Parents buying for children of three and up want a toy that does its trick without being steered. The product is a battery floor toy: a police SUV that drives about by itself, rises into a robot, folds back and repeats, with siren, lights and two pictures thrown on the floor. There is no remote control. It must find its own way off a wall or chair leg. Children will hold, push or lift any part of it at any moment.

It is used indoors on hard floors. The child's family changes the cells. These must stay out of reach without a tool, and a cell put in backwards must do no harm. It is sold under EN 71 and EN 62115.

The maker is a toy factory with its own toolroom, presses, decorating and assembly lines. Suppliers nearby offer castings, sheet and wire work, machining, blown and rubber goods, plating, electronics, motors and packaging.

| Target | Limit |
|---|---|
| Yearly volume | 200,000 |
| Cost ex works | under USD 7 |
| Car, over everything | 250 x 125 x 110 mm (shelf box) |
| Robot | 200 to 250 mm high, at most 180 mm across |
| Mass with cells | 500 g |
| Supply | 4.5 V, AA cells (IEC R6, 14.5 x 50.5 mm) |
| Play on one set | 1 hour |
| Speed on tile | at least 0.2 m/s |
| Full cycle | at most 20 s, with at least 2 s in each form |
| Child leans on the rear of the car's roof | 110 N |
| Snatched up by an arm or the head | 13 N |
| Robot's arm pushed against a wall | 15 N |
| Either form runs into a wall | 25 N |

---

Positions are in mm: x sideways, forward is -y, the rear axle is at y = 0 and the floor at z = 0.

**1. Keep the car's base on the floor**

The obvious transformation stands the whole car on its tail. At the brief's limits that means lifting 500 g with its centre 125 mm from the tail: 0.5 x 9.81 x 0.125 = 0.61 N m. The toy would also lose its driving wheels.

Instead the base stays level and only the upper parts rise. The middle of the roof swings up 90° and becomes the back, the hood becomes the chest, and a torso plate unfolds in front. About 155 g moves. Reckoned as if it hung at the chest hinge, 105 mm from the roof hinge, that is 0.155 x 9.81 x 0.105 = 0.16 N m. That is a quarter of the load, and the robot can keep driving.

**2. Four hinges place the chest**

Body, roof, chest and torso form a four-bar linkage with centres of 75, 105, 66 and 94 mm. It needs one drive, at the roof hinge. The same motion works the rest:
- A fork on the roof turns the head flap.
- A rod on each side swings a shoulder link through 51°, so the door, fender and front wheel move out as an arm.

A motor for each arm would allow gestures, but the cost aim rules it out.

**3. One motor that never reverses**

Separate motors for driving and lifting would let the toy stop while it changes. They would also need a second gearbox and driver, so cost decides for one size 130 motor feeding two trains. It gives about 1 mN m at 8,000 rpm.

- **Travel:** 4 x 3 x 2.5 = 30:1. On an 18 mm drive wheel this gives 267 rpm x 56.5 mm = 0.25 m/s.
- **Lift:** 4 x 30 x 4 x 4 = 1,920:1, so one turn of the crank takes 14.4 s. If a fifth of the torque survives the worm and gears, the crank gets 0.38 N m. It needs about 0.16.

The worm's lead angle is atan(1.57 / 18.8) = 4.8°. That is below the friction angle of plastic on plastic, so the pose holds without power.

**4. A pause without switches**

A plain crank would hold each form for only about 1.2 s. Limit switches and a reversing driver would cure that, at a price. I use a planet gear of 16 teeth rolling round a fixed sun of 32, with the rod's pin 1.5 mm off the planet's centre. The pin's position along the stroke is 12 cos a - 1.5 cos 3a. Over 60° of crank at each end the rod moves the rocker by less than half a millimetre, which is a pause of at least 2.4 s.

**5. Getting away from walls**

Steering with sensors would need electronics and an actuator. A swivelling turret needs neither. It carries two small wheels at y = -94, one driven and one idle. The front road wheels hang 4 mm clear of the floor, so the turret can point anywhere.

A ring of 27 mm mean diameter rubs under the gearbox and keeps the heading, with about 7 mN m of drag (to be tested). When a wall stops the toy, the driven wheel can push with about 1 N before it slips, 11 mm off the swivel axis: 11 mN m. The upright shaft adds 1 x 9 / 2.5 = 3.6 in the same sense, so the turret turns until it finds a free way.

The turret's wheels stand only 22 mm apart. Studs beside the robot's feet, 4.4 mm off the floor, catch it when it tips.

**6. A child's hand on the roof**

A ratchet clutch sits in the last lift gear. Its spring gives 20 N at a mean radius of 8.1 mm on 45° teeth: 0.16 N m before friction. With friction I expect 0.3 to 0.4.

The clutch can't help at the ends of the stroke, where the rod is in line with the crank and no force on the roof turns it. So the rocker drives the right gooseneck through a sprung seat, whose 0.75 mm lip lets go of a pin at about 0.34 N m (to be tested). The next stroke picks the pin up again.

**7. Arms that don't droop**

Each arm hangs on two links. The main link has a 7.4 mm hub on a 6.5 mm post and a 9 mm eye on a 3 mm pin. With 0.1 mm of play in the hub, the elbow drops 0.1 / 7.4 x 40 = 0.5 mm.

A wall pushing the arm with 15 N loads the rod with about 15 x 38 / 10.8 = 53 N. The acetal rod, 3.6 x 2.4 mm over most of its length, buckles near 100 N.

**8. Materials and processes**

- **Shells, chassis and gearbox: moulded ABS.** Die-cast zinc is six times as dense and would break the mass limit. Vacuum-formed shells can't carry the bosses and hinges. At 200,000 a year the moulds pay. Walls are about 1.4 mm with draft, hollow corners mostly have 0.6 mm radii, and openings have leaning edges where the mould halves meet.
- **Shoulder links: glass-filled nylon,** for stiffness and strength in a small section.
- **Gears: acetal running on PA6** at every moulded pair but the planet, whose sun is part of the ABS case. Unlike plastics wear less on each other.
- **Lenses and light bar: polystyrene,** clear or coloured.
- **Pins and shafts: nickel-plated steel wire,** cut or headed, 2 to 4 mm.
- **Bought:** motor, speaker, slide switch, lamps, projectors, cells, 37 tapping screws of 2.3 mm, and the battery door's screw, clip and nut.

**9. Power and leads**

Three AA cells lie across the chassis between turret and rear axle. Ribs let only the plus nub reach the plate, so a reversed cell makes no contact. The door has one captive screw.

The toy draws about 0.6 A, or 0.6 Ah in an hour. A 0.75 A resettable fuse guards the supply. A second one of 0.5 A guards the motor and trips at a stall.

The leads to the chest pass close to the roof hinge and run up inside the roof, so they bend rather than stretch. The light bar is fed from the lamp board in the chest. The five plugs on the main board all differ.

**Making**

1. Mould the plastic parts; spray the torso, head, fists and trim; plate the hubs.
2. Cut, head, knurl and plate the pins.
3. Stamp the contacts, coil the springs and fit out the two boards.

**Assembly and service**

1. Build the turret, worm shaft, motor and clutch as units.
2. Lay them in the right half of the gearbox, roll in the turret and close the left half.
3. Add the crank, left gooseneck, roof pin, rocker with its rod, and right gooseneck.
4. Fit contacts, switch, speaker, board, rear axle and gearbox to the chassis, and plug in the leads.
5. Close the body over it, then fit roof, legs and feet.
6. Add the chest, then the arms and rear wheels, and plug in the lamp board from under the raised chest.
7. Fit the cells and door, and run three cycles.

The family opens only the battery door. A repairer can't reach the board without breaking off the rail that is cemented to the body under the goosenecks; cemented trim and pressed pins aren't meant to come apart.

**Check**

Friction and tolerance may spread the catch's release from 0.19 N m, barely above what the roof needs, to 0.53 N m, which with the 0.16 N m of the sinking roof's own weight puts (0.53 + 0.16) / 0.025 = 28 N on a finger beside a gooseneck, 25 mm from the roof hinge. So the toy misses the need that a child may hold any part at any moment, and it can't be released until two things are worked out:
- A guard that shuts a child's finger out of the body's openings there. It must clear the goosenecks, the rocker, the lift rod and the leads through the whole swing, and still let the body close over the gearbox.
- A catch with a narrower spread, shown by trial. It must still hold the 0.16 N m that the roof needs, and let go well below 0.53.

The model doesn't have these changes yet: it still has the open gaps and the catch with the wide spread.

| Target | Verdict |
|---|---|
| 200,000 a year | to be tested in production; moulds, dies and heading suit the number |
| Car size | met: 220 x 109 (over mirrors) x 96 mm |
| Robot | met: 223 mm drawn upright, about 220 with its lean; 159 mm across |
| Mass | met by estimate: 445 g |
| Supply | met: three AA cells, 4.5 V |
| One hour | to be tested |
| Speed | 0.25 m/s by calculation at 4.5 V, but only about 0.2 at 3.6 V; to be tested on part-used cells, with a lower travel ratio if it falls short |
| Own way off a wall | to be tested; about 15 mN m against 7 of drag |
| Cycle and pauses | met by calculation: 14.4 s, at least 2.4 s each |
| 110 N on roof | to be tested; with the load midway over the rear axle, the axle sees 55 x 10.6 / 2.65 = 220 MPa, below the yield of drawn wire. A lean on a rear corner loads one wheel much harder: the axle must be worked out for that, and thickened if it would yield |
| 13 N by arm or head | to be tested; a shoulder post sees 22 MPa if the toy hangs from the arm near its elbow, and more toward the fist |
| 15 N on arm | to be tested; the rod has a factor of 1.9 |
| 25 N into a wall | to be tested in both forms |
| Cell access, reversed cell, EN 62115 | to be tested |
| EN 71 | missed: a finger beside a gooseneck can meet 28 N; the rest is to be tested |
| Siren, lights, two pictures | speaker, six lamps and two projectors are drawn; whether the pictures are sharp from both the car's and the robot's height is to be tested |
| Cost | not costed; one motor, no sensors and a mechanical pause serve it, but parts, assembly and the moulds' share must be priced before release |

Trade-offs I accept, except where marked open:
- Play and the catch's slack leave the robot's back about 7° forward of upright.
- The clutch's slip torque straddles what the motor can give, so it depends on friction. Open: trials must settle the spring's force.
- The travel train has no clutch, so its teeth must take the motor's stall. Open: their strength at stall has yet to be reckoned, and if it falls short the train needs wider teeth or a slipping clutch.
- The turret's skirt clears the floor by 2.4 mm, so rugs are out.

design.py (build123d, millimetres) builds the pieces and their assembly, and ends with product, the parts list, where each made piece names the folder of its shop programs. Its other words: bodies: what moves as one, the first standing still; joins: how the copies of a body hold; joints: a tree, each at 0 in the pose drawn; loops: pins that close a linkage; couples: gears, screws, belts and cables; rolls: how it runs on the floor; springs: their two ends; cables: drawn only; order: each copy with the way it comes from, and how far; show: about six seconds of the product at work; along: threaded on before the wire is fixed; yearly: how many are made in a year; spec: the ratings, loads, sizes and flows of such a product; drives: what moves each axis. Part 1 of 4:

FILE: design.py
"""Police SUV that turns into a robot: one motor drives a bump-and-go turret and the folding linkage.

The base, the torso and the head are drawn as the robot stands; roof, chest and arms are drawn as they lie in the car.
"""
import math

from build123d import *


# ---------------------------------------------------------------- mouldings and fastenings
WALL = 1.4
DRAFT = 1
CORE_DRAFT = 0.6
SHUT_OFF = 3.2  # the lean of an opening's edges, where the mould's halves shut on each other
CORNER = 0.6  # radius between walls
SCREW, PILOT, CLEAR, BOSS = 2.3, 1.84, 2.6, 5  # tapping screws for plastics
PIN, PIN_PRESS, PIN_RUN = 2, 1.98, 2.2  # a straight knurl stands 0.04 proud where a pin is pressed
GEAR_RUN, PIN_SEAT, LEAD_IN = 2.1, 2.05, 0.3  # bearings of the gears, seats of their pins, chamfer of tips and mouths
AXLE, AXLE_PRESS, AXLE_RUN = 3, 2.97, 3.2
PEG, PEG_HOLE = 2.35, 2.4  # moulded pegs, cemented
HINGE_PIN, HORN_PIN = (PIN, 7.5, 3.6, 0.7), (PIN, 4, 3.6, 0.7)  # shank, length, head, its height
STUB_PIN, ELBOW_PIN, ROOF_PIN = (AXLE, 12, 5.4, 1), (AXLE, 17, 5.4, 1), (AXLE, 63, 5.4, 1)
FLAP_PIN, CROSS_PIN, TURRET_SHAFT, WORM_SHAFT = (PIN, 8), (PIN, 28), (PIN, 20), (PIN, 36)  # diameter, length
IDLER_SHAFT, DRIVE_AXLE, REAR_SHAFT, CATCH_PIN = (PIN, 29), (PIN, 32), (AXLE, 88), (AXLE, 10)
LED_HOLE = 3.06  # T-1 lamp, 3 mm, cemented
PLAY = 0.25
SLOT = 0.15  # of two close fits one is a slot, this much longer each way

# ---------------------------------------------------------------- car
WHEEL_R, WHEEL_WIDTH, WHEEL_X, HUB_D = 20.5, 14, 34, 21.5
REAR_AXLE, FRONT_AXLE = (0, WHEEL_R), (-148, 24.5)
SILL, FLOOR, FLOOR_TOP, BUMPER_TOP = 19, 19.6, 21.1, 33.6
BELT, DECK, HUMP, ROOF_TOP = 60.4, 63, 68.8, 86.3
FLANK = [(SILL, 45.6), (38, 45.8), (BELT, 44.5)]  # height, half width
PILLAR_Y, ROOF_REAR, DOOR_SEAM = -24, -25, -70
RAIL_Y, RAIL_PEG = (-18, -77), (33, 8)
LIGHT_BAR_Y, BAR_LAMP_X, SIREN_PEG, BEACON_PEGS = -93, 17, 3.2, (7.9, 27.6)
BODY_SCREWS, BODY_SEATS = [(24, 20), (36.5, -57)], [74, 52]
SHIN_SCREW, NOSE_SCREW, SHIN_SEAT = (22.5, -75), (0, -119), 69
SHIN_X, SHIN_PEGS = 18, [-95, -103]
SHIN_SLOPE = [(-89.3, 66), (-107.8, 34)]

# ---------------------------------------------------------------- folding linkage, (y, z)
LIFT, CHEST_PITCH = 90, 5
ROOF_HINGE = (-10, 81)
CHEST_HINGE = (-112.5, 58)
NECK_HINGE = (-91, 151)  # torso on chest, as the robot stands
LEG_HINGE_Y, HEEL_STOP = -81, 59.1
FLAP_HINGE, FLAP_PEG = (-114, 59.1), (-39.5, 183.5)
FORK_X, FORK_TIP, FORK_PIN = 6.2, 49.4, (PIN, 18)
GOOSE_X, GOOSE_WIDTH, GOOSE_RADII = 27.8, 6.4, (17.5, 28)
CATCH_R, CATCH_DEPTH, ROCKER_SPREAD, ROCKER_BOW = 25, 0.75, 38, 2  # the pin leaves its seat at twice what the roof asks
CATCH_SLACK = 4  # degrees: the seat is drawn out, so that its lifting lip gets past the pin of the shut roof
CATCH_WING, CATCH_KNEE = 6.4, (0.25, 3.2)  # half width of the ramps; where they flatten toward the lips: drop, half width
MEMBER_SCREWS = [(17.3, -35), (GOOSE_X - 6, -43.2), (GOOSE_X + 6, -43.2)]
GOOSE_FOOT, GOOSE_KEY, BULKHEAD_X = (-58, -28), -54, 17.4

# ---------------------------------------------------------------- shoulder linkage of the left arm, (x, y)
SHOULDERS = [(25.5, -145), (26, -161)]
ELBOWS = [(40.5, -108), (41, -121)]
HORN, ROD_PIN, EAR_X = (36.5, -140), (-107.2, 52.4), (39, 42.5)
ELBOW_EYE, HORN_LEVELS, GUIDE_LEVELS, ROD_Z = (37.6, 46.6), (48, 49.8), (53.1, 54.9), 51.6
LINK_POST, GUIDE_POST, POST_PLAY, LINK_HUB, GUIDE_HUB = 6.5, 5, 0.1, (45, 52.4), (51.6, 54.9)
PIN_GAP, PROJECTOR_SHELF = 0.15, (27.97, 31)  # under a pin's head
ELBOW_SEATS = [(ELBOWS[0], ELBOW_EYE[0], ELBOW_EYE[1] + PIN_GAP - ELBOW_PIN[1], AXLE_PRESS),
               (ELBOWS[1], GUIDE_LEVELS[0], GUIDE_LEVELS[1] + PIN_GAP - HINGE_PIN[1], PIN_PRESS)]  # centre, top, the floor that stops the pin, hole
HOOD_TIES = [[(24.3, -144.6), (15.2, -156.2)], [(26.8, -146.2), (17.6, -159.8)]]
PROJECTOR, PROJECTOR_D = (39.3, -117.5), 8
FIST_SCREWS, PANEL_X = [(-138, 35.5), (-150, 35.5)], 31.7
CHEST_SCREW, BUMPER_LAMPS, LAMP_WALL = (16.5, -165.5), [(-24, 38.6), (0, 38.6), (24, 38.6)], -170.8
HEADLAMP, HEADLAMP_D, LIGHT_PIPE = (25.2, 47.5), 6, 4
GRILLE_PEG, GUARD_PEG, GUARD_Y = (18.9, 49.6), (19.2, 44.6), -180
LENS_GATE = (10, 42.1)  # on the back of the lens's rim, over a hole in the frame
GUARD_PROPS = [((36.4, 43.9), -175.7), ((31, 50.6), -177)]  # centre, face
BUMPER_SWEEP, BUMPER_RECESS = [(32, -177.9), (44, -172.6), (44, -180), (32, -180)], [(39.4, 38.6), (34.2, 35.8), (34.2, 40.6), (39.4, 39.8)]

# ---------------------------------------------------------------- gearing
PRESSURE, BACKLASH, SHIFT, TIP_RELIEF = math.radians(20), 0.16, 0.4, 0.2
FINE, COARSE = 0.5, 0.7  # modules
MOTOR_STAGE, TURRET_STAGE, AXLE_STAGE = (8, 32), (10, 30), (8, 20)
MOTOR_TOOTH, AXLE_TOOTH = (0.3, 0.44, 0.08, 0.1), (0.42, 0.7, 0.12, 0.1)  # half widths of a crown's tooth: inner and outer end of its root, then of its tip
WORM_D, WORM_HUB, WORM_WHEEL, LIFT_STAGE = 6, (43.7, 57.6), 30, (10, 40)
THRUST_PAD, GATE_R = 3.5, 2.5  # the idler bears on a small pad, and the scar of its gate runs outside this, 0.8 clear of the case
SUN, PLANET, ECCENTRIC = 32, 16, 1.5  # the crank pin turns three times a cycle, and so lingers at both ends of its stroke
TURRET, DRIVE_R, DRIVE_X = (0, -94), 9, 11
MOTOR_Z, MOTOR_FACE, WORM_Z, WORM_FOOT = 35, -69, 52, 24
CASE_X, CASE_WALL, STEP_X, STEP = 18, 1.3, 11.7, [(-63.4, 95), (-63.4, 42), (-57.6, 33), (-57.6, 15), (10, 15), (10, 95)]
JOURNAL, JOURNAL_RUN, CRANK_SHAFT, CRANK_PRESS, ROD_POST, SPIGOT = 7.5, 7.65, (4, 36, 6.6, 1.2), 3.96, 4.3, 4.6
SUN_X, WEB_X, ROD_X, ROCKER_X, ROCKER_HUB = (-11.9, -14.5), (-14.7, -17.7), (-17.9, -20.7), (-20.9, -23.9), -16  # lanes of the lift, beside the case's step
LIFT_GEAR_X, CLUTCH_X, CLUTCH_RADII, CLUTCH_TEETH, CLUTCH_LIFT, CLUTCH_HUB = (11.3, 16.1), 13.9, (6.6, 9.6), 12, 1.1, 7
SPRING_WIRE, SPRING_D, SPRING_FREE, SPRING_SEAT = 1, 10, 30, -8.6  # 20 N as fitted
COLLAR_X = (-6, -10.1)
SPRING_FITTED = LIFT_GEAR_X[0] - SPRING_SEAT
SWIVEL_RING, TURRET_NECK = (25.6, 28.4), 7.1  # the ring drags with 7 N mm: five times what rolling asks, half of what a blocked wheel gives
CASE_SCREWS, CASE_LUGS, LUG_TOP, LUG_HALF = [(-92.8, 39), (-82.6, 65), (-33.9, 33.2)], [(21.6, -84), (21.6, -62)], 31, 3.4
TURRET_SCREW, PINION_BORE = 13, 1.94
AXLE_CROWN_HUB = 7.2  # its end runs on the turret's rib and keeps the crown in mesh

# ---------------------------------------------------------------- electrics
CELL_Y, CELL_PLUS, CELL_Z, CELL_LENGTH = [-13.6, -28.4, -43.2], (-1, 1, -1), 16.5, 50.3  # IEC R6 (AA)
BAY_X, BAY_Y, BAY_Z = 27.6, (-51, -5.8), (8.8, 24)
DOOR_SCREW, DOOR_TABS = (32.5, -28.4), [(-18.8, -13.4), (-43.4, -38)]
CAPTIVE, NUT_FLATS, NUT_SEAT = (2.5, 6, 1.9, 2), 5, 11  # thread, length, neck and its length; M2.5 nut, ISO 4032
NUT_POST, NUT_POST_GAP = (-0.6, 1.4, -2.4, 2.4), 0.5  # the body's post over the nut: its root about the screw, its gap over the screw's tip
NUT_WEB, NUT_WEB_REACH = 1.8, (2.4, 4)  # the post's web: thickness, reach within the nut's pocket and above it
CONTACT_T, CONTACT_BAND, CONTACT_FOOT, CONTACT_BARB = 0.25, 2.4, 9.2, [(0, 0.7), (0.2, 0.7), (0, 1.6)]
CONTACT_X, PADDLE, SOLDER_TAG = BAY_X - 0.09 - CONTACT_T, (6, 11), (2, 19)  # the plates' face; width and height of a paddle and of a tag
RIB_X, RIB_OFF = 26.3, 4.6  # ribs astride each paddle: the plus nub passes between them, the flat end of a reversed cell doesn't
CELL_WIRE, CELL_SPRING_D, CELL_SPRING_FREE, CELL_SPRING = 0.45, 5, 7.6, 2 * CONTACT_X - CELL_LENGTH  # 3.8 to 5.3 N on cells of 49.5 to 50.5
BRIDGE_CONTACT, END_CONTACT = (12, (-7.4, 7.4), False), (RIB_OFF, (0,), True)  # half length, places of the paddles, solder tag
BOARD_AT, BOARD_SIZE, BOARD_SCREW = (0, -16, 31), (50, 24, 1.2), 21.5
# x, y, pitch; no two are alike: JST XH, JST PH with two pins and with three, Molex PicoBlade, JST ZH
PLUGS = {"supply": (-12.6, -7, 2.5), "motor": (0, -7.6, 2), "chest": (8.6, 7.6, 2), "speaker": (-0.2, 7.6, 1.25), "tail": (-11.2, 7.6, 1.5)}
LAMP_BOARD_AT, LAMP_BOARD_T, LAMP_BOARD_PEG, LED_PITCH = (0, LAMP_WALL + 1.6, BUMPER_LAMPS[0][1]), 1, 16.5, 2.54
LAMP_BOARD_HALF = [(26.4, 2.8), (26.4, -2.7), (19.6, -2.7, 1), (19.6, -7)]  # its y points down
SOCKETS, SOCKET_ROW = {"chest": 5.5, "bar": -5.5, "left": 11, "right": -11}, -2.6  # JST ZH, 1.5 mm pitch
LEAD_D = 0.7  # 28 AWG
SPEAKER, SPEAKER_D, SPEAKER_Z = (0, 13), 27, 23.5
SWITCH, SWITCH_BODY, SWITCH_KNOB, SWITCH_TRAVEL, SWITCH_PITCH = (-34.4, -43.5), (6.7, 12.7, 6.4), 3.9, 2.2, 4.7  # SS12D10
TAIL_PANEL, TAIL_LAMP = (22, 40, 56), (0, 46)


# ---------------------------------------------------------------- features
CUT = Mode.SUBTRACT
SKETCH_PLANES = {"x": Plane.YZ, "y": Plane.XZ, "z": Plane.XY}


def plane(axis, at):
    """The sketch plane across an axis: (y, z) on x, (x, z) on y, (x, y) on z."""
    return SKETCH_PLANES[axis].offset(-at if axis == "y" else at)


def contour(corners):
    """A closed wire through corners (u, v), or (u, v, radius) where rounded."""
    runs = []
    for before, here, after in zip(corners[-1:] + corners[:-1], corners, corners[1:] + corners[:1]):
        p = Vector(*here[:2])
        if len(here) < 3 or not here[2]:
            runs.append([p])
            continue
        a, b = (Vector(*before[:2]) - p).normalized(), (Vector(*after[:2]) - p).normalized()
        half = math.acos(a.dot(b)) / 2
        leg, crown = here[2] / math.tan(half), here[2] / math.sin(half) - here[2]
        runs.append([p + a * leg, p + (a + b).normalized() * crown, p + b * leg])
    edges = []
    for run, following in zip(runs, runs[1:] + runs[:1]):
        if len(run) == 3:
            edges.append(Edge.make_three_point_arc(*run))
        if (run[-1] - following[0]).length > 1e-6:
            edges.append(Edge.make_line(run[-1], following[0]))
    return Wire(edges)


def rect(u0, u1, v0, v1, r=0):
    return [(u0, v0, r), (u1, v0, r), (u1, v1, r), (u0, v1, r)]


def whole(half):
    """An outline that is symmetric about u = 0, from its half."""
    return half + [(-p[0], *p[1:]) for p in reversed(half) if p[0]]


def polar(centre, radius, angle):
    return centre[0] + radius * math.cos(math.radians(angle)), centre[1] + radius * math.sin(math.radians(angle))


def bearing(a, b):
    return math.degrees(math.atan2(b[1] - a[1], b[0] - a[0]))


def strip(a, b, width, round_ends=True):
    """The outline of a bar from a to b."""
    way, r = bearing(a, b), width / 2
    if round_ends:
        return [(*polar(p, r * math.sqrt(2), way + turn), r) for p, turn in ((a, 135), (a, 225), (b, -45), (b, 45))]
    return [polar(p, r, way + turn) for p, turn in ((a, 90), (a, -90), (b, -90), (b, 90))]


def inset(corners, by):
    """The outline moved inward."""
    area = sum(a[0] * b[1] - b[0] * a[1] for a, b in zip(corners, corners[1:] + corners[:1]))
    hand, moved = math.copysign(1, area), []
    for before, here, after in zip(corners[-1:] + corners[:-1], corners, corners[1:] + corners[:1]):
        bend = (bearing(here, after) - bearing(before, here) + 180) % 360 - 180
        spot = polar(here, hand * by / math.cos(math.radians(bend / 2)), bearing(before, here) + bend / 2 + 90)
        moved.append((*spot, max(here[2] - by * math.copysign(1, bend * hand), 0.2)) if len(here) > 2 and here[2] else spot)
    return moved


def prism(axis, outline, start, end, taper=DRAFT):
    """An extrusion that has the outline at start and narrows by the taper toward end."""
    base = plane(axis, start)
    way = Vector(*(float(axis == name) for name in "xyz")) * math.copysign(1, end - start)
    solid = Solid.extrude(base * Face(outline if isinstance(outline, Wire) else contour(outline)), way * abs(end - start))
    if not taper:
        return solid
    return solid.draft([f for f in solid.faces() if abs(f.normal_at().dot(way)) < 0.5], Plane(base.origin, z_dir=way), taper)


def peg(axis, centre, d, start, end, taper=DRAFT):
    """A round extrusion, d across at start."""
    way = Vector(*(float(axis == name) for name in "xyz")) * math.copysign(1, end - start)
    base, length = Plane(plane(axis, start).from_local_coords(tuple(centre)), z_dir=way), abs(end - start)
    return Solid.make_cone(d / 2, d / 2 - length * math.tan(math.radians(taper)), length, base) if taper else Solid.make_cylinder(d / 2, length, base)


def lofted(axis, sections, ruled=True):
    """A loft through sections (place along the axis, outline)."""
    return Solid.make_loft([plane(axis, at) * contour(outline) for at, outline in sections], ruled)


def turned(axis, centre, profile):
    """A revolve of (radius, place along the axis[, rounding]) about an axis through centre."""
    way = Vector(*(float(axis == name) for name in "xyz"))
    base = plane(axis, 0)
    origin = base.from_local_coords(centre)
    return Solid.revolve(Plane(origin, base.x_dir, base.x_dir.cross(way)) * Face(contour(profile)), 360, Axis(origin, way))


def facets(points, mirrored=False):
    """A faceted block over its corners; mirrored gives it the same corners at -x too."""
    points = points + [(-x, y, z) for x, y, z in points if x and mirrored]
    return ConvexPolyhedron(points, mode=Mode.PRIVATE).solid()


def both(*solids):
    """Features on the left side, with their mirror images on the right."""
    return [*solids, *(s.mirror(Plane.YZ) for s in solids)]


def pad(axis, outline, start, end, taper=DRAFT, mode=Mode.ADD, mirrored=False):
    solid = prism(axis, outline, start, end, taper)
    add(both(solid) if mirrored else solid, mode=mode)


def pocket(axis, outline, start, end, taper=DRAFT, mirrored=False):
    pad(axis, outline, start, end, taper, CUT, mirrored)


def boss(axis, centres, d, start, end, taper=DRAFT, mode=Mode.ADD):
    add([peg(axis, centre, d, start, end, taper) for centre in centres], mode=mode)


def bore(axis, centres, d, start, end, taper=0):
    boss(axis, centres, d, start, end, taper, CUT)


def seat_bore(axis, centres, d, mouth, end):
    """Straight pin holes with a lead-in."""
    way, r = math.copysign(1, end - mouth), d / 2
    add([turned(axis, centre, [(0, mouth), (r + LEAD_IN, mouth), (r, mouth + way * LEAD_IN), (r, end), (0, end)]) for centre in centres], mode=CUT)


def slot(centre, toward, d):
    """The outline of a hole that is drawn out along the line to its fellow."""
    return strip(*(polar(centre, side * SLOT, bearing(centre, toward)) for side in (1, -1)), d)


def seat_slot(axis, centre, toward, d, mouth, end):
    """A straight slot with a lead-in."""
    pocket(axis, slot(centre, toward, d + 2 * LEAD_IN), mouth, mouth + math.copysign(LEAD_IN, end - mouth), 45)
    pocket(axis, slot(centre, toward, d), mouth, end, 0)


def pair(*centres):
    return [(side * c[0], *c[1:]) for c in centres for side in (1, -1)]


def teeth(module, count, phase=0, shift=0):
    """The outline of an involute gear of 20 degrees, with one tooth pointing along the phase."""
    pitch = module * count / 2
    base, tip, root = pitch * math.cos(PRESSURE), pitch + module * (1 + shift - (shift > 0) * TIP_RELIEF), pitch - module * (1.25 - shift)
    involute = lambda angle: math.tan(angle) - angle
    thick = module * (math.pi / 2 + 2 * shift * math.tan(PRESSURE)) - BACKLASH / 2
    half = lambda r: math.degrees(thick / (2 * pitch) + involute(PRESSURE) - involute(math.acos(min(base / r, 1))))
    flank, edges = [root, (max(base, root) + tip) / 2, tip], []
    for k in range(count):
        middle = phase + 360 * k / count
        rising = [polar((0, 0), r, middle - half(r)) for r in flank]
        falling = [polar((0, 0), r, middle + half(r)) for r in reversed(flank)]
        edges += [Edge.make_three_point_arc(*rising), Edge.make_line(rising[-1], falling[0]), Edge.make_three_point_arc(*falling),
                  Edge.make_line(falling[-1], polar((0, 0), root, middle + 360 / count - half(root)))]
    return Wire(edges)


def moved(solid, axis, by):
    return solid.moved(Location(tuple(by * (axis == name) for name in "xyz")))


def raise_on(skin, axis, outline, start, end, height, taper=0, mirrored=False):
    """A pad that ends at a height over a curved skin."""
    solids = (prism(axis, outline, start, end, taper) & moved(skin, axis, math.copysign(height, end - start))).solids()
    add(both(*solids) if mirrored else solids)


def sink_in(skin, axis, outlines, start, end, depth, mirrored=False):
    """Recesses that end at a depth under a curved skin."""
    floor = moved(skin, axis, math.copysign(depth, end - start))
    solids = [s for outline in outlines for s in (prism(axis, outline, start, end, 0) - floor).solids()]
    add(both(*solids) if mirrored else solids, mode=CUT)


def line(path, width):
    """The outline of a bead or seam along a path."""
    sides = []
    for k, here in enumerate(path):
        into, out = bearing(path[max(k - 1, 0)], path[max(k, 1)]), bearing(path[min(k, len(path) - 2)], path[min(k + 1, len(path) - 1)])
        bend = (out - into + 180) % 360 - 180
        sides.append([(*polar(here, width / 2 / math.cos(math.radians(bend / 2)), into + bend / 2 + turn), *here[2:]) for turn in (90, -90)])
    return [s[0] for s in sides] + [s[1] for s in reversed(sides)]


def armour(points, axis, base, mirrored=False):
    """A faceted block whose corners run back to a base plane with draft."""
    k = "xyz".index(axis)
    points = points + [(-x, y, z) for x, y, z in points if x and mirrored]
    corners = []
    for p in points:
        spread = abs(p[k] - base) * math.tan(math.radians(DRAFT))
        for du, dv in ((1, 1), (1, -1), (-1, 1), (-1, -1)):
            foot = list(p)
            foot[k], foot[k - 1], foot[k - 2] = base, p[k - 1] + du * spread, p[k - 2] + dv * spread
            corners.append(tuple(foot))
    return facets(points + corners)


def cheek(outline, x0, x1, axis, parting):
    """A plate across x whose two faces have draft both ways from a parting plane."""
    lean = 45 * math.tan(math.radians(CORE_DRAFT))
    wedge = lofted(axis, [(parting + 45 * k, rect(x0 + lean * abs(k), x1 - lean * abs(k), -250, 250)) for k in (-1, 0, 1)])
    return (prism("x", outline, x0 - 1, x1 + 1, 0) & wedge).solid()


def screw_boss(axis, centres, root, tip, depth, d=BOSS):
    """Bosses with pilot holes for tapping screws."""
    boss(axis, centres, d + 2 * abs(tip - root) * math.tan(math.radians(CORE_DRAFT)), root, tip, CORE_DRAFT)
    bore(axis, centres, PILOT, tip, tip + math.copysign(depth, root - tip), CORE_DRAFT)


def screw_well(axis, centres, mouth, seat, floor=WALL, hole=CLEAR):
    """Hollow towers whose closed end, at the seat, takes a screw's head or its thread."""
    way = math.copysign(1, seat - mouth)
    wide = BOSS + 0.2 + 2 * abs(seat - mouth) * math.tan(math.radians(CORE_DRAFT))
    boss(axis, centres, wide + 2.4, mouth, seat, CORE_DRAFT)
    bore(axis, centres, wide, mouth, seat - way * floor, CORE_DRAFT)
    bore(axis, centres, hole, seat, seat - way * floor, CORE_DRAFT * (floor > WALL))


def between_walls(edge, faces, share):
    """Whether the faces make a hollow corner at this share of the edge, and both run on for two walls' thickness."""
    spot, along = edge @ share, edge % share
    first, second = (face.normal_at(spot) for face in faces)
    return (55 < first.get_angle(second) < 130 and first.cross(second).dot(along) < 0
            and all(face.distance_to(spot + way * 2 * WALL) < 0.3 for face, way in zip(faces, (first.cross(along), along.cross(second)))))


def round_corners(piece, where=lambda x, y, z: True):
    """Fillets the hollow corners of walls, ribs and bosses; where picks them by their middles, alike on both sides."""
    meeting = {}
    for face in piece.faces():
        for edge in face.edges():
            meeting.setdefault(edge, []).append(face)
    fillet([edge for edge, faces in meeting.items() if len(faces) == 2 and edge.length > 2 and where(abs((edge @ 0.5).X), *tuple(edge @ 0.5)[1:])
            and any(between_walls(edge, faces, share) for share in ((0.5, 0) if edge.is_closed else (0.5,)))], CORNER)


# ---------------------------------------------------------------- the linkage as it stands
def swung(point, centre, angle):
    return polar(centre, math.dist(point, centre), bearing(centre, point) + angle)


def solve(gap, low, high):
    """Where the gap closes, between low and high."""
    for _ in range(50):
        middle = (low + high) / 2
        low, high = (middle, high) if gap(middle) * gap(low) > 0 else (low, middle)
    return middle


def about_x(centre, angle, to=None):
    return Pos(0, *(to or centre)) * Rot(angle, 0, 0) * Pos(0, -centre[0], -centre[1])


def about_z(centre, angle, to=None):
    return Pos(*(to or centre)) * Rot(0, 0, angle) * Pos(-centre[0], -centre[1])


def at(place, x, y, z):
    return list((place * Pos(x, y, z)).position)


ROOF = about_x(ROOF_HINGE, -LIFT)
CHEST = about_x(CHEST_HINGE, -CHEST_PITCH, swung(CHEST_HINGE, ROOF_HINGE, -LIFT))
NECK_IN_CHEST = at(CHEST.inverse(), 0, *NECK_HINGE)[1:]
LEG_HINGE = (LEG_HINGE_Y, solve(lambda z: math.dist((LEG_HINGE_Y, z), NECK_HINGE) - math.dist((LEG_HINGE_Y, z), NECK_IN_CHEST), 30, 80))
FLAP_PIVOT = at(CHEST, 0, *FLAP_HINGE)[1:]

ROD_LENGTH = math.dist(ROD_PIN, (HORN[1], ROD_Z))
ROD_PIN_OPEN = swung(ROD_PIN, CHEST_HINGE, CHEST_PITCH - LIFT)
LINK_SWING = solve(lambda a: math.dist(ROD_PIN_OPEN, (swung(HORN, SHOULDERS[0], a)[1], ROD_Z)) - ROD_LENGTH, -70, 0)
HORN_OPEN, ELBOW_OPEN = (swung(p, SHOULDERS[0], LINK_SWING) for p in (HORN, ELBOWS[0]))
GUIDE_SWING = solve(lambda a: math.dist(swung(ELBOWS[1], SHOULDERS[1], a), ELBOW_OPEN) - math.dist(*ELBOWS), LINK_SWING - 6, LINK_SWING + 8)
ARM_YAW = bearing(ELBOW_OPEN, swung(ELBOWS[1], SHOULDERS[1], GUIDE_SWING)) - bearing(*ELBOWS)


def sided(point, side):
    return (side * point[0], *point[1:])


ARM = {s: CHEST * about_z(sided(ELBOWS[0], s), s * ARM_YAW, sided(ELBOW_OPEN, s)) for s in (1, -1)}
LINK = {s: CHEST * about_z(sided(SHOULDERS[0], s), s * LINK_SWING) for s in (1, -1)}
GUIDE = {s: CHEST * Pos(*sided(SHOULDERS[1], s)) * Rot(0, 0, 90 + s * (bearing(SHOULDERS[1], ELBOWS[1]) + GUIDE_SWING - 90)) for s in (1, -1)}
ROD = {s: CHEST * Pos(s * HORN_OPEN[0], 0, 0) * about_x(ROD_PIN, bearing(ROD_PIN_OPEN, (HORN_OPEN[1], ROD_Z)) - bearing(ROD_PIN, (HORN[1], ROD_Z)), ROD_PIN_OPEN) for s in (1, -1)}

WORM_AT = (0, TURRET[1] + FINE * sum(TURRET_STAGE) / 2)
WORM_WHEEL_AT = (WORM_AT[1] + (WORM_D + FINE * WORM_WHEEL) / 2, WORM_Z)
IDLER_AT = polar(WORM_WHEEL_AT, FINE * sum(LIFT_STAGE) / 2, 10)
CRANK_AT = polar(IDLER_AT, COARSE * sum(LIFT_STAGE) / 2, -15)
THROW = FINE * (SUN + PLANET) / 2
ROCKER = (THROW - ECCENTRIC) / math.sin(math.radians(LIFT / 2))
CHORD_OFFSET = ROCKER * math.cos(math.radians(LIFT / 2))
LIFT_ROD = math.sqrt(math.dist(ROOF_HINGE, CRANK_AT) ** 2 - CHORD_OFFSET ** 2)
ROCKER_PIN = polar(ROOF_HINGE, ROCKER, bearing(ROOF_HINGE, CRANK_AT) + math.degrees(math.atan2(LIFT_ROD, CHORD_OFFSET)) - LIFT / 2)
CRANK_ANGLE = bearing(ROCKER_PIN, CRANK_AT)
PLANET_AT, CRANK_PIN = (polar(CRANK_AT, radius, CRANK_ANGLE) for radius in (THROW, THROW - ECCENTRIC))
CATCH_ANGLE = bearing(ROOF_HINGE, ROCKER_PIN) - ROCKER_SPREAD
CATCH_AT = polar(ROOF_HINGE, CATCH_R, CATCH_ANGLE)


# ---------------------------------------------------------------- base
def cabin_plan(width, front, rear, radius):
    return [(-width, front), (width, front), (width, rear, radius), (-width, rear, radius)]


def body_lower(depth=0):
    return lofted("z", [(z, cabin_plan(w - depth, DOOR_SEAM, rear - depth, 6 - depth)) for (z, w), rear in zip(FLANK, (30.6, 30.4, 29.6))], ruled=False)


CABIN = [(BELT, 42.6, 29.3), (81, 38.8, 26.8), (84.8, 37.4, 25.2), (ROOF_TOP, 35.8, 23)]  # height, half width, rear
CABIN_ROOM = [(58, 41.6, 28.1), (80.6, 37.3, 25.4), (83.9, 36.1, 24), (ROOF_TOP - WALL, 35, 22.5)]
BODY_ROOM = [(18, 44.45, 29.3), (42, 44.2, 28.9), (BELT - WALL, 43.15, 28.25)]
POD = [(FLOOR, 43.5, -96.8), (41.7, 43.5, -96.4), (BELT, 42.6, -91.3)]  # height, half width, front
POD_RECESSES = [(-91, -73, 43, 57.5), (-92.6, -72.8, 36.4, 40.4), (-93.2, -72.4, 29.8, 34.2)]  # front, rear, bottom, top
REAR_ARCH = [(20.5, BUMPER_TOP), (15, 39.5, 8), (6, 42.6, 10), (-10, 42.6, 8), (-17.5, 36), (-25, 24.2, 6), (-39, SILL, 6)]
HANDLE = rect(-5.5, 5.5, -2.8, 2.8, 1.2)


def shifted(outline, u, v):
    return [(p[0] + u, p[1] + v, *p[2:]) for p in outline]


def door_trim(skin, handle_y, strip_y, mirrored):
    """A door's handle and rubbing strip."""
    raise_on(skin, "x", shifted(HANDLE, handle_y, 52.8), 44, 48, 0.5, mirrored=mirrored)
    pad("x", rect(handle_y - 4.2, handle_y + 4.6, 52, 54.2, 0.9), 44.6, 46.9, 8, mirrored=mirrored)
    pad("x", rect(*strip_y, 34, 38.4), 45.3, 46.7, 40, mirrored=mirrored)


def body_front(z):
    """The y of the body's open front between the pods."""
    return -67.55 + (z - HEEL_STOP) * math.tan(math.radians(SHUT_OFF))


def cabin_window():
    """The opening in the cabin's front through which the left gooseneck swings."""
    top = ROOF_TOP - WALL
    return prism("z", rect(BULKHEAD_X - 0.1, 33.7, PILLAR_Y + (top - BELT) / 80 - 0.02, -20), top, 58, -SHUT_OFF)


def make_body():
    lower = body_lower()
    cabin = lofted("z", [(z, cabin_plan(w, PILLAR_Y + (z - BELT) / 80, rear, 5)) for z, w, rear in CABIN])
    pod = facets([(x, y, z) for z, outer, front in POD for x in (34.6, outer) for y in (-62, front)])
    with BuildPart() as body:
        add([lower, cabin, *both(pod)])
        pad("z", rect(-40.2, 40.2, -91.2, ROOF_REAR + 2), BELT - 0.1, DECK, 14)
        add(facets([(x, y, z) for x, z in ((28.4, DECK - 1), (28.3, HUMP - 2.4), (25.6, HUMP)) for y in (-68 + (z - DECK) / 50, ROOF_REAR)], True))
        # wheel arch flare that runs on as the sill, fuel cap, handle and strip
        raise_on(lower, "x", [(23.5, BUMPER_TOP), (17, 42.5, 9), (6.5, 46.4, 10), (-11.5, 46.4, 9), (-21, 38.5), (-28, 27.4, 6), (-40, 22.8, 6),
                              (DOOR_SEAM, 22.8), (DOOR_SEAM, SILL), (-30, SILL), (0, 30)], 44.6, 49, 1.7, mirrored=True)
        add(both(turned("x", (20.5, 47.5), [(0, 44), (4.4, 44), (4.4, 46), (3.4, 46), (3.2, 45.6), (2.4, 45.6), (2.2, 46.3), (0, 46.3)])))
        pad("x", rect(18.9, 22.1, 47, 48), 46.2, 46.8, 8, mirrored=True)
        raise_on(lower, "x", rect(15, 24, 53, 55.6, 0.8), 44, 48, 0.5, mirrored=True)
        door_trim(lower, -29.5, (-64.5, -30.5), True)
        sink_in(lower, "x", [line([(-19, BELT + 1), (-19.6, 50, 20), (-23.4, 40), (-30.4, 29, 8), (-41, 24.6, 8), (-67.5, 24.6)], 0.7),
                             rect(-18, 24, 56.6, 57.3), rect(-66, -39, 28.2, 28.9)], 48, 43, 0.4, True)
        sink_in(cabin, "x", [[(22.5, 62, 1), (-16.8, 62, 1), (-17.6, 78.8, 1), (20.3, 78.8, 1.5)], rect(-19.6, -18.9, 61, 80.6)], 45, 34, 0.45, True)
        sink_in(cabin, "y", [whole([(35, 62, 1.5), (31.5, 79, 2)])], 32, 22, 0.4)
        raise_on(lower, "y", rect(29, 38, 39, 55, 1), 27, 33, 0.7, mirrored=True)
        sink_in(moved(lower, "y", 0.7), "y", [rect(30, 37, z - 0.4, z + 0.4) for z in (43, 47, 51)], 33, 27, 0.4, True)
        for front, rear, low, high in POD_RECESSES:  # their lower edges are ramps, over which the doors slide shut
            ramp = prism("y", [(44.6, low - 2.6), (44.6, 70), (38, 70), (38, low + 13)], -96, -70, 0)
            add(both(*((prism("x", rect(front, rear, low - 0.4, high, 0.6), 46, 40, 0) - moved(pod, "x", -1.1)) & ramp).solids()), mode=CUT)
        pad("z", rect(-21, 21, -22, 16, 2), ROOF_TOP - 0.2, ROOF_TOP + 0.7, 35)
        for x in (0, 6.4, 12.8):
            pocket("z", rect(x + 2.7, x + 3.7, -23, 13), ROOF_TOP + 1, ROOF_TOP + 0.1, 0, True)
        pocket("z", rect(23.2, 24, -4, 15), ROOF_TOP + 1, ROOF_TOP - 0.35, 0, True)
        pad("z", rect(32.4, 34.4, -3, 18), ROOF_TOP - 0.2, ROOF_TOP + 0.6, 10, mirrored=True)
        pad("z", rect(30.6, 34.6, 14, 20.5, 1), ROOF_TOP - 0.2, ROOF_TOP + 1.7, 15, mirrored=True)
        pad("z", rect(-11, 11, 18.5, 22.6, 1), ROOF_TOP - 0.2, ROOF_TOP + 1, 15)
        for y in (-43, -49, -55, -61):
            pad("z", rect(26, 29.4, y - 0.6, y + 0.6), DECK - 0.2, HUMP - 2, 2, mirrored=True)
            boss("z", pair((32.5, y + 3)), 2.2, DECK - 0.2, DECK + 0.5, 30)
        # hollow
        add(lofted("z", [(z, cabin_plan(w, DOOR_SEAM + WALL + (z - 18) / 90, rear, 4.6)) for z, w, rear in BODY_ROOM]), mode=CUT)
        add(lofted("z", [(z, cabin_plan(w, PILLAR_Y + 1.5 + (z - BELT) / 80, rear, 3.7)) for z, w, rear in CABIN_ROOM]), mode=CUT)
        pocket("z", rect(-38.8, 38.8, -68, ROOF_REAR), 58, DECK - WALL, 8)
        add(facets([(x, y, z) for x, z in ((27.1, 58), (26.9, HUMP - 3), (25, HUMP - WALL)) for y in (-69, ROOF_REAR + 0.5)], True), mode=CUT)
        add(both(facets([(x, y, z) for z, inner, outer, front in ((18, 36.3, 41.4, -95.4), (41.5, 36.6, 41.1, -95), (DECK - WALL, 36.9, 38.9, -89.6))
                         for x in (inner, outer) for y in (-66, front)])), mode=CUT)
        round_corners(body, lambda x, y, z: y < -70 and x < 42 and z < DECK - 1 and abs(z - BELT) > 0.1)
        pad("z", rect(27.2, 36.6, -68, -61.6), DECK - 1, HEEL_STOP - 2, CORE_DRAFT, mirrored=True)  # ledges that stop the legs when the robot is pushed over backwards
        pad("z", rect(35, 36.6, -68.8, -67), DECK - 1, 44, CORE_DRAFT, mirrored=True)  # the pods' inner walls run back to the ledges
        # openings: cabin front, the slots of legs, goosenecks and lift rod, wheel arches, tail light
        pocket("z", rect(-34, 34, ROOF_REAR, -20), 58, HUMP - WALL, CORE_DRAFT)
        pad("z", rect(-BULKHEAD_X, BULKHEAD_X, ROOF_REAR - 0.5, PILLAR_Y + 1), HUMP - WALL, HUMP, 0)
        add(both(cabin_window()), mode=CUT)
        pocket("z", rect(GOOSE_X, 35.3, ROOF_REAR - 1.5, -22), 58, DECK - WALL, CORE_DRAFT, True)
        add(facets([(x, y, z) for x, z in ((34.98, 18), (35.7, HUMP + 3)) for y in (-98, body_front(z))], True), mode=CUT)
        pocket("x", [*((body_front(z), z) for z in (18, HEEL_STOP - 2)), (-66, HEEL_STOP - 2), (-66, 18)], -37, 37, 0)
        pocket("z", rect(28.6, 35.4, -69, -63), DECK + 1, HEEL_STOP, CORE_DRAFT, True)
        pocket("z", rect(BULKHEAD_X, GOOSE_X + 4, -39.5, -22), HUMP + 1, 58, CORE_DRAFT, True)
        pocket("z", rect(GOOSE_X - 3.7, GOOSE_X + 3.7, -25, -6), ROOF_TOP + 1, 83, 0, True)
        pocket("x", [(34, BUMPER_TOP), *REAR_ARCH, (-48, SILL), (-48, 15), (34, 15)], -50, 50, 0)
        pocket("z", rect(34, 41.3, -98, -66), 15, FLOOR_TOP, 0, True)
        pocket("z", rect(34, 41.3, -98, -94), 15, 23, 0, True)
        pocket("y", rect(-TAIL_PANEL[0], *TAIL_PANEL, 1), 32, 27, 0)
        bore("z", pair((RAIL_PEG[0], RAIL_Y[0] + RAIL_PEG[1])), PEG_HOLE - 0.5, ROOF_TOP + 1, 83)
        x, y = BODY_SCREWS[0]
        pad("z", line([(x, y), (14, 15), (14, -3.4), (-14, -3.4), (-14, 15), (-x, y)], 1.4), ROOF_TOP - 1, 74.4, CORE_DRAFT)  # rib under the roof
        x, y = BODY_SCREWS[1]  # ribs that tie the front bosses to hump, deck and flank
        pad("z", rect(27.4, x, y - 0.7, y + 0.7), DECK - 1, 56, CORE_DRAFT, mirrored=True)
        pad("z", rect(x, 44.1, y - 0.7, y + 0.7), BELT - 0.5, 53, CORE_DRAFT, mirrored=True)
        pad("z", rect(x - 0.7, x + 0.7, y, ROOF_REAR - 2), DECK - 1, 55, CORE_DRAFT, mirrored=True)
        for centre, root, seat in zip(BODY_SCREWS, (ROOF_TOP, DECK), BODY_SEATS):
            screw_boss("z", pair(centre), root - 1, seat, root - seat - 2)
        round_corners(body, lambda x, y, z: -69 < y < 17 and abs(z - DECK) > 0.1 and math.dist((x, y, z), (40, PILLAR_Y, BELT)) > 3)
        x, y = DOOR_SCREW  # a webbed post keeps the door's nut in its pocket
        tip = BAY_Z[0] - WALL + CAPTIVE[1] + NUT_POST_GAP
        pad("z", shifted(rect(*NUT_POST), x, y), DECK - 1, tip, CORE_DRAFT)
        for reach, end in zip(NUT_WEB_REACH, (tip, FLOOR_TOP + 1)):
            pad("z", strip(DOOR_SCREW, (x + reach, y), NUT_WEB, False), DECK - 1, end, CORE_DRAFT)
    return body.part


def make_tail_light():
    half, low, high = TAIL_PANEL
    with BuildPart() as panel:
        pad("y", rect(-half, half, low, high, 1), 28, 30.6, 0)
        pad("y", rect(-half - 1.5, half + 1.5, low - 1.5, high + 1.5, 1), 28.2, 27, 0)
        pocket("y", rect(-half + 1.3, half - 1.3, low + 1.3, high - 1.3, 0.5), 27, 29.2, 0)
        for x in (5.5, 11, 16.5):
            pocket("y", rect(x - 0.5, x + 0.5, low + 2, high - 2), 31, 30.2, 0, True)
        boss("y", [TAIL_LAMP], 5.6, 29.4, 24.4)
        bore("y", [TAIL_LAMP], LED_HOLE + 0.1, 24.4, 29.2, CORE_DRAFT)
    return panel.part


def contact_places():
    """End of the bay (+1 or -1) and middle y of the two bridges and the two terminals."""
    return [(1, sum(CELL_Y[:2]) / 2), (-1, sum(CELL_Y[1:]) / 2)], [(-1, CELL_Y[0]), (1, CELL_Y[2])]


def free_in_chassis(x, y, z):
    """Whether a corner lies clear of the seats of gearbox, axle, shin block and nut, and of the ribs' ends at the bumper."""
    fits = [(SHIN_SCREW, 4.5), ((32, 0), 4), ((32, -95), 1.5), ((33, 22), 1), ((BODY_SCREWS[0][0], 29), 1), *([(DOOR_SCREW, 4.6)] if x > BAY_X + 2 else [])]
    return y < 30 and all(math.dist((x, y), centre) > r for centre, r in fits)

def make_chassis():
    floor = whole([(0, -122.4), (2.8, -121.6), (4.5, -115.5), (11, -112.6), (13, -109.3), (25.4, -109.3), (28.4, -106), (28.4, -96.7), (41.1, -96.7), (41.1, -68),
                   (44.1, -68), (44.1, -41), (33, -25), (33, 22.5), (44, 22.5), (44, 28.5), (0, 28.5)])
    bumper = whole([(44.4, 22), (44.4, 38.5, 4), (0, 38.5)])
    with BuildPart() as chassis:
        pad("z", floor, FLOOR, FLOOR_TOP, 0)
        # rear bumper, open below
        pad("z", bumper, FLOOR, BUMPER_TOP)
        pocket("z", whole([(33, 21), (33, 29.2), (0, 29.2)]), BUMPER_TOP + 0.1, FLOOR_TOP)
        pocket("z", whole([(0, 30.7), (34.5, 30.7), (34.5, 23.4), (43, 23.4), (43, 37.1, 2.6), (0, 37.1)]), FLOOR - 0.1, BUMPER_TOP - WALL)
        pocket("x", [(31, FLOOR), (39, 24.6), (39, 18), (31, 18)], -46, 46, 0)
        round_corners(chassis, lambda x, y, z: y > 23 and (x > 34 or y > 30))
        for x, low in ((0, 17), (-24, 18.6)):  # tow hitch and tail pipe
            pad("z", rect(x - 1.5, x + 1.5, 30, 37.8, 0.8), BUMPER_TOP - 1, low, CORE_DRAFT)
        # axle trough, turret skirt, and the walls that close the leg slots
        pad("z", rect(-33, 33, -4.4, 4.4), FLOOR, 16.6)
        pocket("z", rect(-30.4, 30.4, -3, 3), FLOOR_TOP + 0.1, 18)
        pad("z", rect(30.4, 33, -4.4, 4.4), FLOOR_TOP, 24.6, mirrored=True)
        pad("z", rect(31.3, 33, -24, 23), FLOOR_TOP, 31, mirrored=True)  # rails that carry the tail over the axle
        add(both(peg("x", REAR_AXLE, 6.4, 32.6, WHEEL_X + 4.1)))
        add(both(peg("x", REAR_AXLE, AXLE_RUN + 0.16, WHEEL_X + 4.2, 30, CORE_DRAFT)), mode=CUT)
        boss("z", [TURRET], 42, FLOOR + 0.1, 2.4)
        bore("z", [TURRET], 39.2, FLOOR_TOP + 0.1, 2, CORE_DRAFT)
        y = TURRET[1]  # gussets from the skirt to the door pods and to the cell bay
        add(both(prism("z", rect(20.3, 40, y - 0.8, y + 0.8), FLOOR + 0.1, 10, CORE_DRAFT) & prism("y", [(20, FLOOR + 1), (20, 11), (39.6, 18.4), (39.6, FLOOR + 1)], y - 2, y + 2, 0)))
        pad("z", rect(12, 13.6, y + 15.8, BAY_Y[0] - 0.8), FLOOR + 0.1, 13, CORE_DRAFT, mirrored=True)
        pad("z", rect(29, 34.7, -96.7, -95.1), FLOOR_TOP - 0.1, 38, CORE_DRAFT, mirrored=True)
        pad("z", rect(34, 41.1, -96.7, -95.1), FLOOR_TOP, 22.9, mirrored=True)
        bore("z", [NOSE_SCREW], 4.2, FLOOR - 1, FLOOR_TOP + 1)
        # bay for three AA cells, with slots for the contacts and the door's tabs
        bay = rect(-BAY_X, BAY_X, *BAY_Y)
        pad("z", inset(bay, -1.6), FLOOR, BAY_Z[0], CORE_DRAFT)
        pad("z", inset(bay, -1.6), FLOOR, BAY_Z[1] + WALL)
        hexagon = lambda flats: [polar(DOOR_SCREW, flats / math.sqrt(3), 30 + 60 * k) for k in range(6)]
        boss("z", [DOOR_SCREW], 8.8, FLOOR, BAY_Z[0], CORE_DRAFT)
        boss("z", [DOOR_SCREW], 8.8, FLOOR, FLOOR_TOP, 0)
        pocket("z", hexagon(NUT_FLATS + 0.4), FLOOR_TOP + 0.1, NUT_SEAT + 2)
        pocket("z", hexagon(NUT_FLATS - 0.04), NUT_SEAT + 2, NUT_SEAT, 0)
        bore("z", [DOOR_SCREW], 5.2, BAY_Z[0], NUT_SEAT - 1.3)
        bore("z", [DOOR_SCREW], CAPTIVE[0] + 0.8, BAY_Z[0], NUT_SEAT)
        pocket("z", inset(bay, -0.1), BAY_Z[0] - 0.1, BAY_Z[1], CORE_DRAFT)
        pad("z", rect(-BAY_X - 1.5, -BAY_X - 0.1, BAY_Y[0] + 5, BAY_Y[1] - 5), BAY_Z[0] + 0.1, 6, 0)
        for _, y in contact_places()[0]:
            pad("z", rect(-20, 20, y - 0.8, y + 0.8), BAY_Z[1] + 0.1, CELL_Z + 3)
        saddle = prism("z", rect(19.6, 21, BAY_Y[0] - 0.5, BAY_Y[1] + 0.5), BAY_Z[1] + 0.1, CELL_Z + 3).cut(*(peg("x", (y, CELL_Z), 14.6, 19, 22, 0) for y in CELL_Y))
        add(both(*saddle.solids()))
        for span in DOOR_TABS:
            pocket("x", rect(*span, 7.2, BAY_Z[0]), -BAY_X - 2, -BAY_X + 0.5, 0)
        bridges, terminals = contact_places()
        seats = [(*b, BRIDGE_CONTACT[0]) for b in bridges] + [(*t, END_CONTACT[0]) for t in terminals]
        for y, plus in zip(CELL_Y, CELL_PLUS):
            for edge in (y - RIB_OFF, y + RIB_OFF):
                pad("z", rect(RIB_X, BAY_X + 0.5, edge - 1.3, edge + 1.3), BAY_Z[1] + 0.1, CONTACT_FOOT, CORE_DRAFT, mirrored=True)
            for x, across, along in ((15, 2.5, 0.5), (15, 0.5, 2.5), (-15, 2.5, 0.5)):  # plus and minus signs
                pocket("z", shifted(rect(-across, across, -along, along), plus * x, y), BAY_Z[1] - 0.1, BAY_Z[1] + 0.4, 0)
        for end, y, half in seats:
            pocket("z", rect(*sorted((end * (CONTACT_X - 0.01), end * (CONTACT_X + CONTACT_T + 0.01))), y - half - 0.16, y + half + 0.16), 9, CONTACT_FOOT + CONTACT_BAND, 0)
        # ribs under the towers, then the seats of body, shin block, gearbox, board, speaker and switch
        (rear_x, _), (front_x, front_y), (lug_x, lug_y) = *BODY_SCREWS, CASE_LUGS[0]
        for start, end in (((rear_x, 3.6), (rear_x, 29.8)), ((lug_x, lug_y), (lug_x, BAY_Y[0] - 0.6)), ((lug_x, front_y), (front_x, front_y))):
            pad("z", strip(start, end, 1.3, False), FLOOR_TOP - 0.1, 27.6, mirrored=True)
        for centre, seat in zip(BODY_SCREWS + [SHIN_SCREW], BODY_SEATS + [SHIN_SEAT]):
            screw_well("z", pair(centre), FLOOR, seat)
        x, y = CASE_LUGS[1]  # cradles that locate the gearbox by its rear lugs
        pad("z", line([(x - 2, y - LUG_HALF - 0.7), (x + 3.3, y - LUG_HALF - 0.7), (x + 3.3, y + LUG_HALF + 0.7), (x - 2, y + LUG_HALF + 0.7)], 1.4), FLOOR_TOP - 0.1, LUG_TOP, CORE_DRAFT, mirrored=True)
        screw_boss("z", pair(*CASE_LUGS), FLOOR_TOP - 0.1, LUG_TOP - 2, 7.6, 4.6)
        screw_boss("z", pair((BOARD_SCREW, BOARD_AT[1])), BAY_Z[1] + 1, BOARD_AT[2], 5.8, 4.6)
        round_corners(chassis, free_in_chassis)
        for end, y in terminals:
            pocket("z", rect(*sorted((end * (CONTACT_X - 0.7), end * (CONTACT_X + CONTACT_T + 0.02))), y - 1.3, y + 1.3), BAY_Z[1] - 1, BAY_Z[1] + 2, 0)
        for angle in (0, 90, 180):
            pad("z", strip(polar(SPEAKER, 11, angle), polar(SPEAKER, 15, angle), 2.2, False), FLOOR_TOP - 0.1, SPEAKER_Z)
            pad("z", strip(polar(SPEAKER, SPEAKER_D / 2 + 0.1, angle), polar(SPEAKER, 14.9, angle), 2, False), SPEAKER_Z, SPEAKER_Z + 2.5)
        bore("z", [SPEAKER, *(polar(SPEAKER, 6, 45 * k) for k in range(8))], 2.2, FLOOR - 1, FLOOR_TOP + 1)
        seat, slot = (shifted(rect(-x / 2, x / 2, -y / 2, y / 2), *SWITCH) for x, y in (SWITCH_BODY[:2], (SWITCH_KNOB, SWITCH_KNOB + SWITCH_TRAVEL)))
        pad("z", inset(seat, -1.3), FLOOR_TOP - 0.1, FLOOR_TOP + 2.8, 0)
        pocket("z", inset(seat, -0.1), FLOOR_TOP + 3, FLOOR_TOP, 0)
        pocket("z", inset(slot, -0.5), FLOOR - 1, FLOOR_TOP + 1, 0)
    return chassis.part


def make_battery_door():
    under = BAY_Z[0] - WALL
    with BuildPart() as door:
        pad("z", rect(-BAY_X + 0.2, BAY_X + 1.4, BAY_Y[0] - 1.3, BAY_Y[1] + 1.3, 1.5), under, BAY_Z[0], 0)
        pad("z", strip((BAY_X, DOOR_SCREW[1]), DOOR_SCREW, 7), under, BAY_Z[0], 0)
        for start, end in DOOR_TABS:
            pad("z", rect(-BAY_X - 1.5, -BAY_X + 1, start + 0.2, end - 0.2), under, BAY_Z[0] - 0.1, 0)
        for y in (sum(CELL_Y[:2]) / 2, sum(CELL_Y[1:]) / 2):
            pad("z", rect(-21, 21, y - 0.7, y + 0.7), BAY_Z[0] - 0.1, BAY_Z[0] + 2.4)
        bore("z", [DOOR_SCREW], CAPTIVE[0] + 0.2, under - 1, BAY_Z[0] + 1)
    return door.part


def shin_slope_z(y):
    (y0, z0), (y1, z1) = SHIN_SLOPE
    return z0 + (y - y0) * (z1 - z0) / (y1 - y0)


def shin_doorway():
    """The stepped opening in the shin block's back, which takes the gearbox."""
    return [prism("z", rect(-half, half, -71, rear), top, FLOOR_TOP - 1, -SHUT_OFF) for half, rear, top in ((24.7, -68.3, 34), (18.7, -68.8, HUMP - WALL))]


def make_shin_block():
    def column(profile, inner, outer):
        """A side profile, drawn out across with draft from the chassis up."""
        solid = prism("x", profile, inner, outer, 0)
        return solid.draft(solid.faces().filter_by(Axis.X), plane("z", FLOOR_TOP), CORE_DRAFT)

    shin = [(-68.4, FLOOR_TOP), (-69.2, 81, 3), (-89.2, 83, 6), (-89.6, 65.5), SHIN_SLOPE[1], (-109.2, 34), (-109.4, FLOOR_TOP)]
    shin_room = [(-69.8, FLOOR_TOP - 1), (-70.6, 79.2, 1.6), (-87.2, 80.8, 4), (-87.6, 65.5), (-106.4, 33), (-107.9, 32.6), (-108, FLOOR_TOP - 1)]
    middle = [(-68.7, FLOOR_TOP), (-69.4, 78.5, 2), (-83, 78.5, 4), (-89, 73), (-90.7, 63.5), (-90.9, 55), (-95.4, 54.5), (-97, 45.6), (-101.5, 44, 2), (-106, 37.5), (-106.3, FLOOR_TOP)]
    middle_room = [(-70.1, FLOOR_TOP - 1), (-70.8, 77.1, 0.8), (-82.4, 77.1), (-87.7, 72.2), (-89.3, 63.4), (-89.5, 53.7), (-94.2, 53.2), (-95.8, 44.6), (-100.6, 42.8), (-104.6, 37), (-104.9, FLOOR_TOP - 1)]
    leg = column(shin, 9.7, 26)
    calf = armour([(28.3, -70, 72), (28.3, -80, 72), (25, -70, 76), (25, -82, 76), (28.3, -87, 66), (25, -88.6, 70), (28.3, -88, 60),
                   (27.9, -104.4, 33), (25, -106.8, 34.5), (25, -70, 30)], "z", FLOOR_TOP)
    with BuildPart() as block:
        add([*both(leg, calf), column(middle, -11.4, 11.4)])
        for x in (10.1, 24.7):  # rims of the shin plates
            add(both(armour([(u, y, z) for u in (x, x + 1) for y, z in ((-88, 65), (-90.6, 65), (-100.4, 51), (-108.9, 35))], "z", 30)))
        for x in (13.6, 17.6, 21.6):  # knee grooves
            add(both((prism("z", rect(x - 0.75, x + 0.75, -92, -73), 84, 69, CORE_DRAFT) - prism("x", inset(shin, 0.9), 0, 30, 0)).solid()), mode=CUT)
        add(armour([(5.5, -84, 77.5), (6, -90.6, 73), (7.5, -88.5, 73), (6, -91.6, 57), (8, -88.5, 57)], "z", 54.6, True))
        add(armour([(1.9, -90, 65), (1.9, -92.6, 64.5), (3.2, -94, 55), (3.6, -90, 55)], "z", 54, True))
        add(armour([(5, -95, 53), (5, -98.6, 52.4), (6.3, -95, 51.5), (6.3, -99.2, 50.6), (5, -99.8, 47)], "z", 44, True))
        boss("z", [(0, -99.4)], 6.6, 42, 47.2)
        for x in (-6, -2, 2, 6):
            add(armour([(x + u, y, z) for u in (-0.5, 0.5) for y, z in ((-97, 46.2), (-101.8, 44.6), (-105.8, 38.6))], "z", 37))
        add([turned("z", (x, -106), [(0, 24), (1.4, 24), (1.3, 31, 1.2), (0, 31)]) for x in (-6.6, -2.2, 2.2, 6.6)])
        # the nose over the turret
        pad("z", whole([(0, -122.4), (2.8, -121.6), (4.5, -115.5), (11, -112.6), (13, -109.3), (13, -105.5), (0, -105.5)]), FLOOR_TOP, 24.6, 3)
        boss("z", [(0, -114.5), (0, -109.5), *pair((4.5, -112), (8.5, -110.4))], 2.4, 24.4, 25.3, 35)
        boss("z", [NOSE_SCREW], 4.4, 24.4, 26.6, 15)
        add([*both(column(shin_room, 11.1, 24.6)), column(middle_room, -12.6, 12.6)], mode=CUT)
        add(both(armour([(26.6, -71.4, 71), (26.6, -79.5, 71), (23, -71.4, 74), (23, -81, 74), (26.6, -85.6, 65.4), (26.6, -86.6, 59.6),
                         (26.4, -103, 32.4), (23, -104.6, 33.6), (23, -71.4, 30)], "z", FLOOR_TOP - 1)), mode=CUT)
        add(shin_doorway(), mode=CUT)
        pocket("z", whole([(0, -113.6), (9.6, -111.6), (10.8, -107.4), (0, -107.4)]), FLOOR_TOP - 1, 23.2, 0)
        boss("z", [NOSE_SCREW], 4.1, FLOOR_TOP + 0.1, FLOOR, 0)
        bore("z", [NOSE_SCREW], PILOT, FLOOR, 25.6, CORE_DRAFT)
        screw_boss("z", pair(SHIN_SCREW), 80.2, SHIN_SEAT, 8, 4.6)
        # bosses of the leg pivots
        add(both(*(prism("z", rect(24.4, 28, LEG_HINGE[0] - 3.2, LEG_HINGE[0] + 2.6), 77, LEG_HINGE[1] - 3.5, CORE_DRAFT) & moved(calf, "x", -0.8)).solids()))
        add(both(peg("x", LEG_HINGE, 7, 28, 29.7, 0)))
        add(both(peg("x", LEG_HINGE, AXLE_PRESS, 23, 30, 0)), mode=CUT)
        for y in SHIN_PEGS:
            z = shin_slope_z(y)
            add(both(*(peg("z", (SHIN_X, y), 5, z + 6, z - 5) & moved(leg, "y", 0.5)).solids()))
            bore("z", pair((SHIN_X, y)), PEG_HOLE, z + 2.6, z - 3.8, CORE_DRAFT)
    return block.part


def make_shin_plate():
    (y0, z0), (y1, z1) = SHIN_SLOPE
    rises = [2.3, 3.3, 3.4, 2.6, 1.2]  # how far the scales' edges stand off the slope, from the top down; each top edge stands 0.6 further out
    with BuildPart() as plate:
        for k in range(4):
            top, bottom = z0 + 0.6 + (z1 - z0 - 0.5) * k / 4, z0 + 0.6 + (z1 - z0 - 0.5) * (k + 1) / 4 - 0.4 * (k < 3)
            slope = lambda z: y0 + (z - z0) * (y1 - y0) / (z1 - z0)
            add(facets([(x, slope(z) - out + back, z) for z, out in ((top, rises[k] + 0.6), (bottom, rises[k + 1] + 0.4 * (k == 3))) for x, back in ((2.2, 0), (6.2, 1.1))]
                       + [(6.5, slope(z) + 2, z) for z in (top, bottom)], True))
        pocket("x", [(-89.55, 70), (-89.65, 65.5), (y1 - 0.05, z1), (y1, 20), (-80, 20), (-80, 70)], -8, 8, 0)
        for y in SHIN_PEGS:
            boss("z", [(0, y)], PEG, shin_slope_z(y) + 2.6, shin_slope_z(y) - 3.6, CORE_DRAFT)
    return plate.part
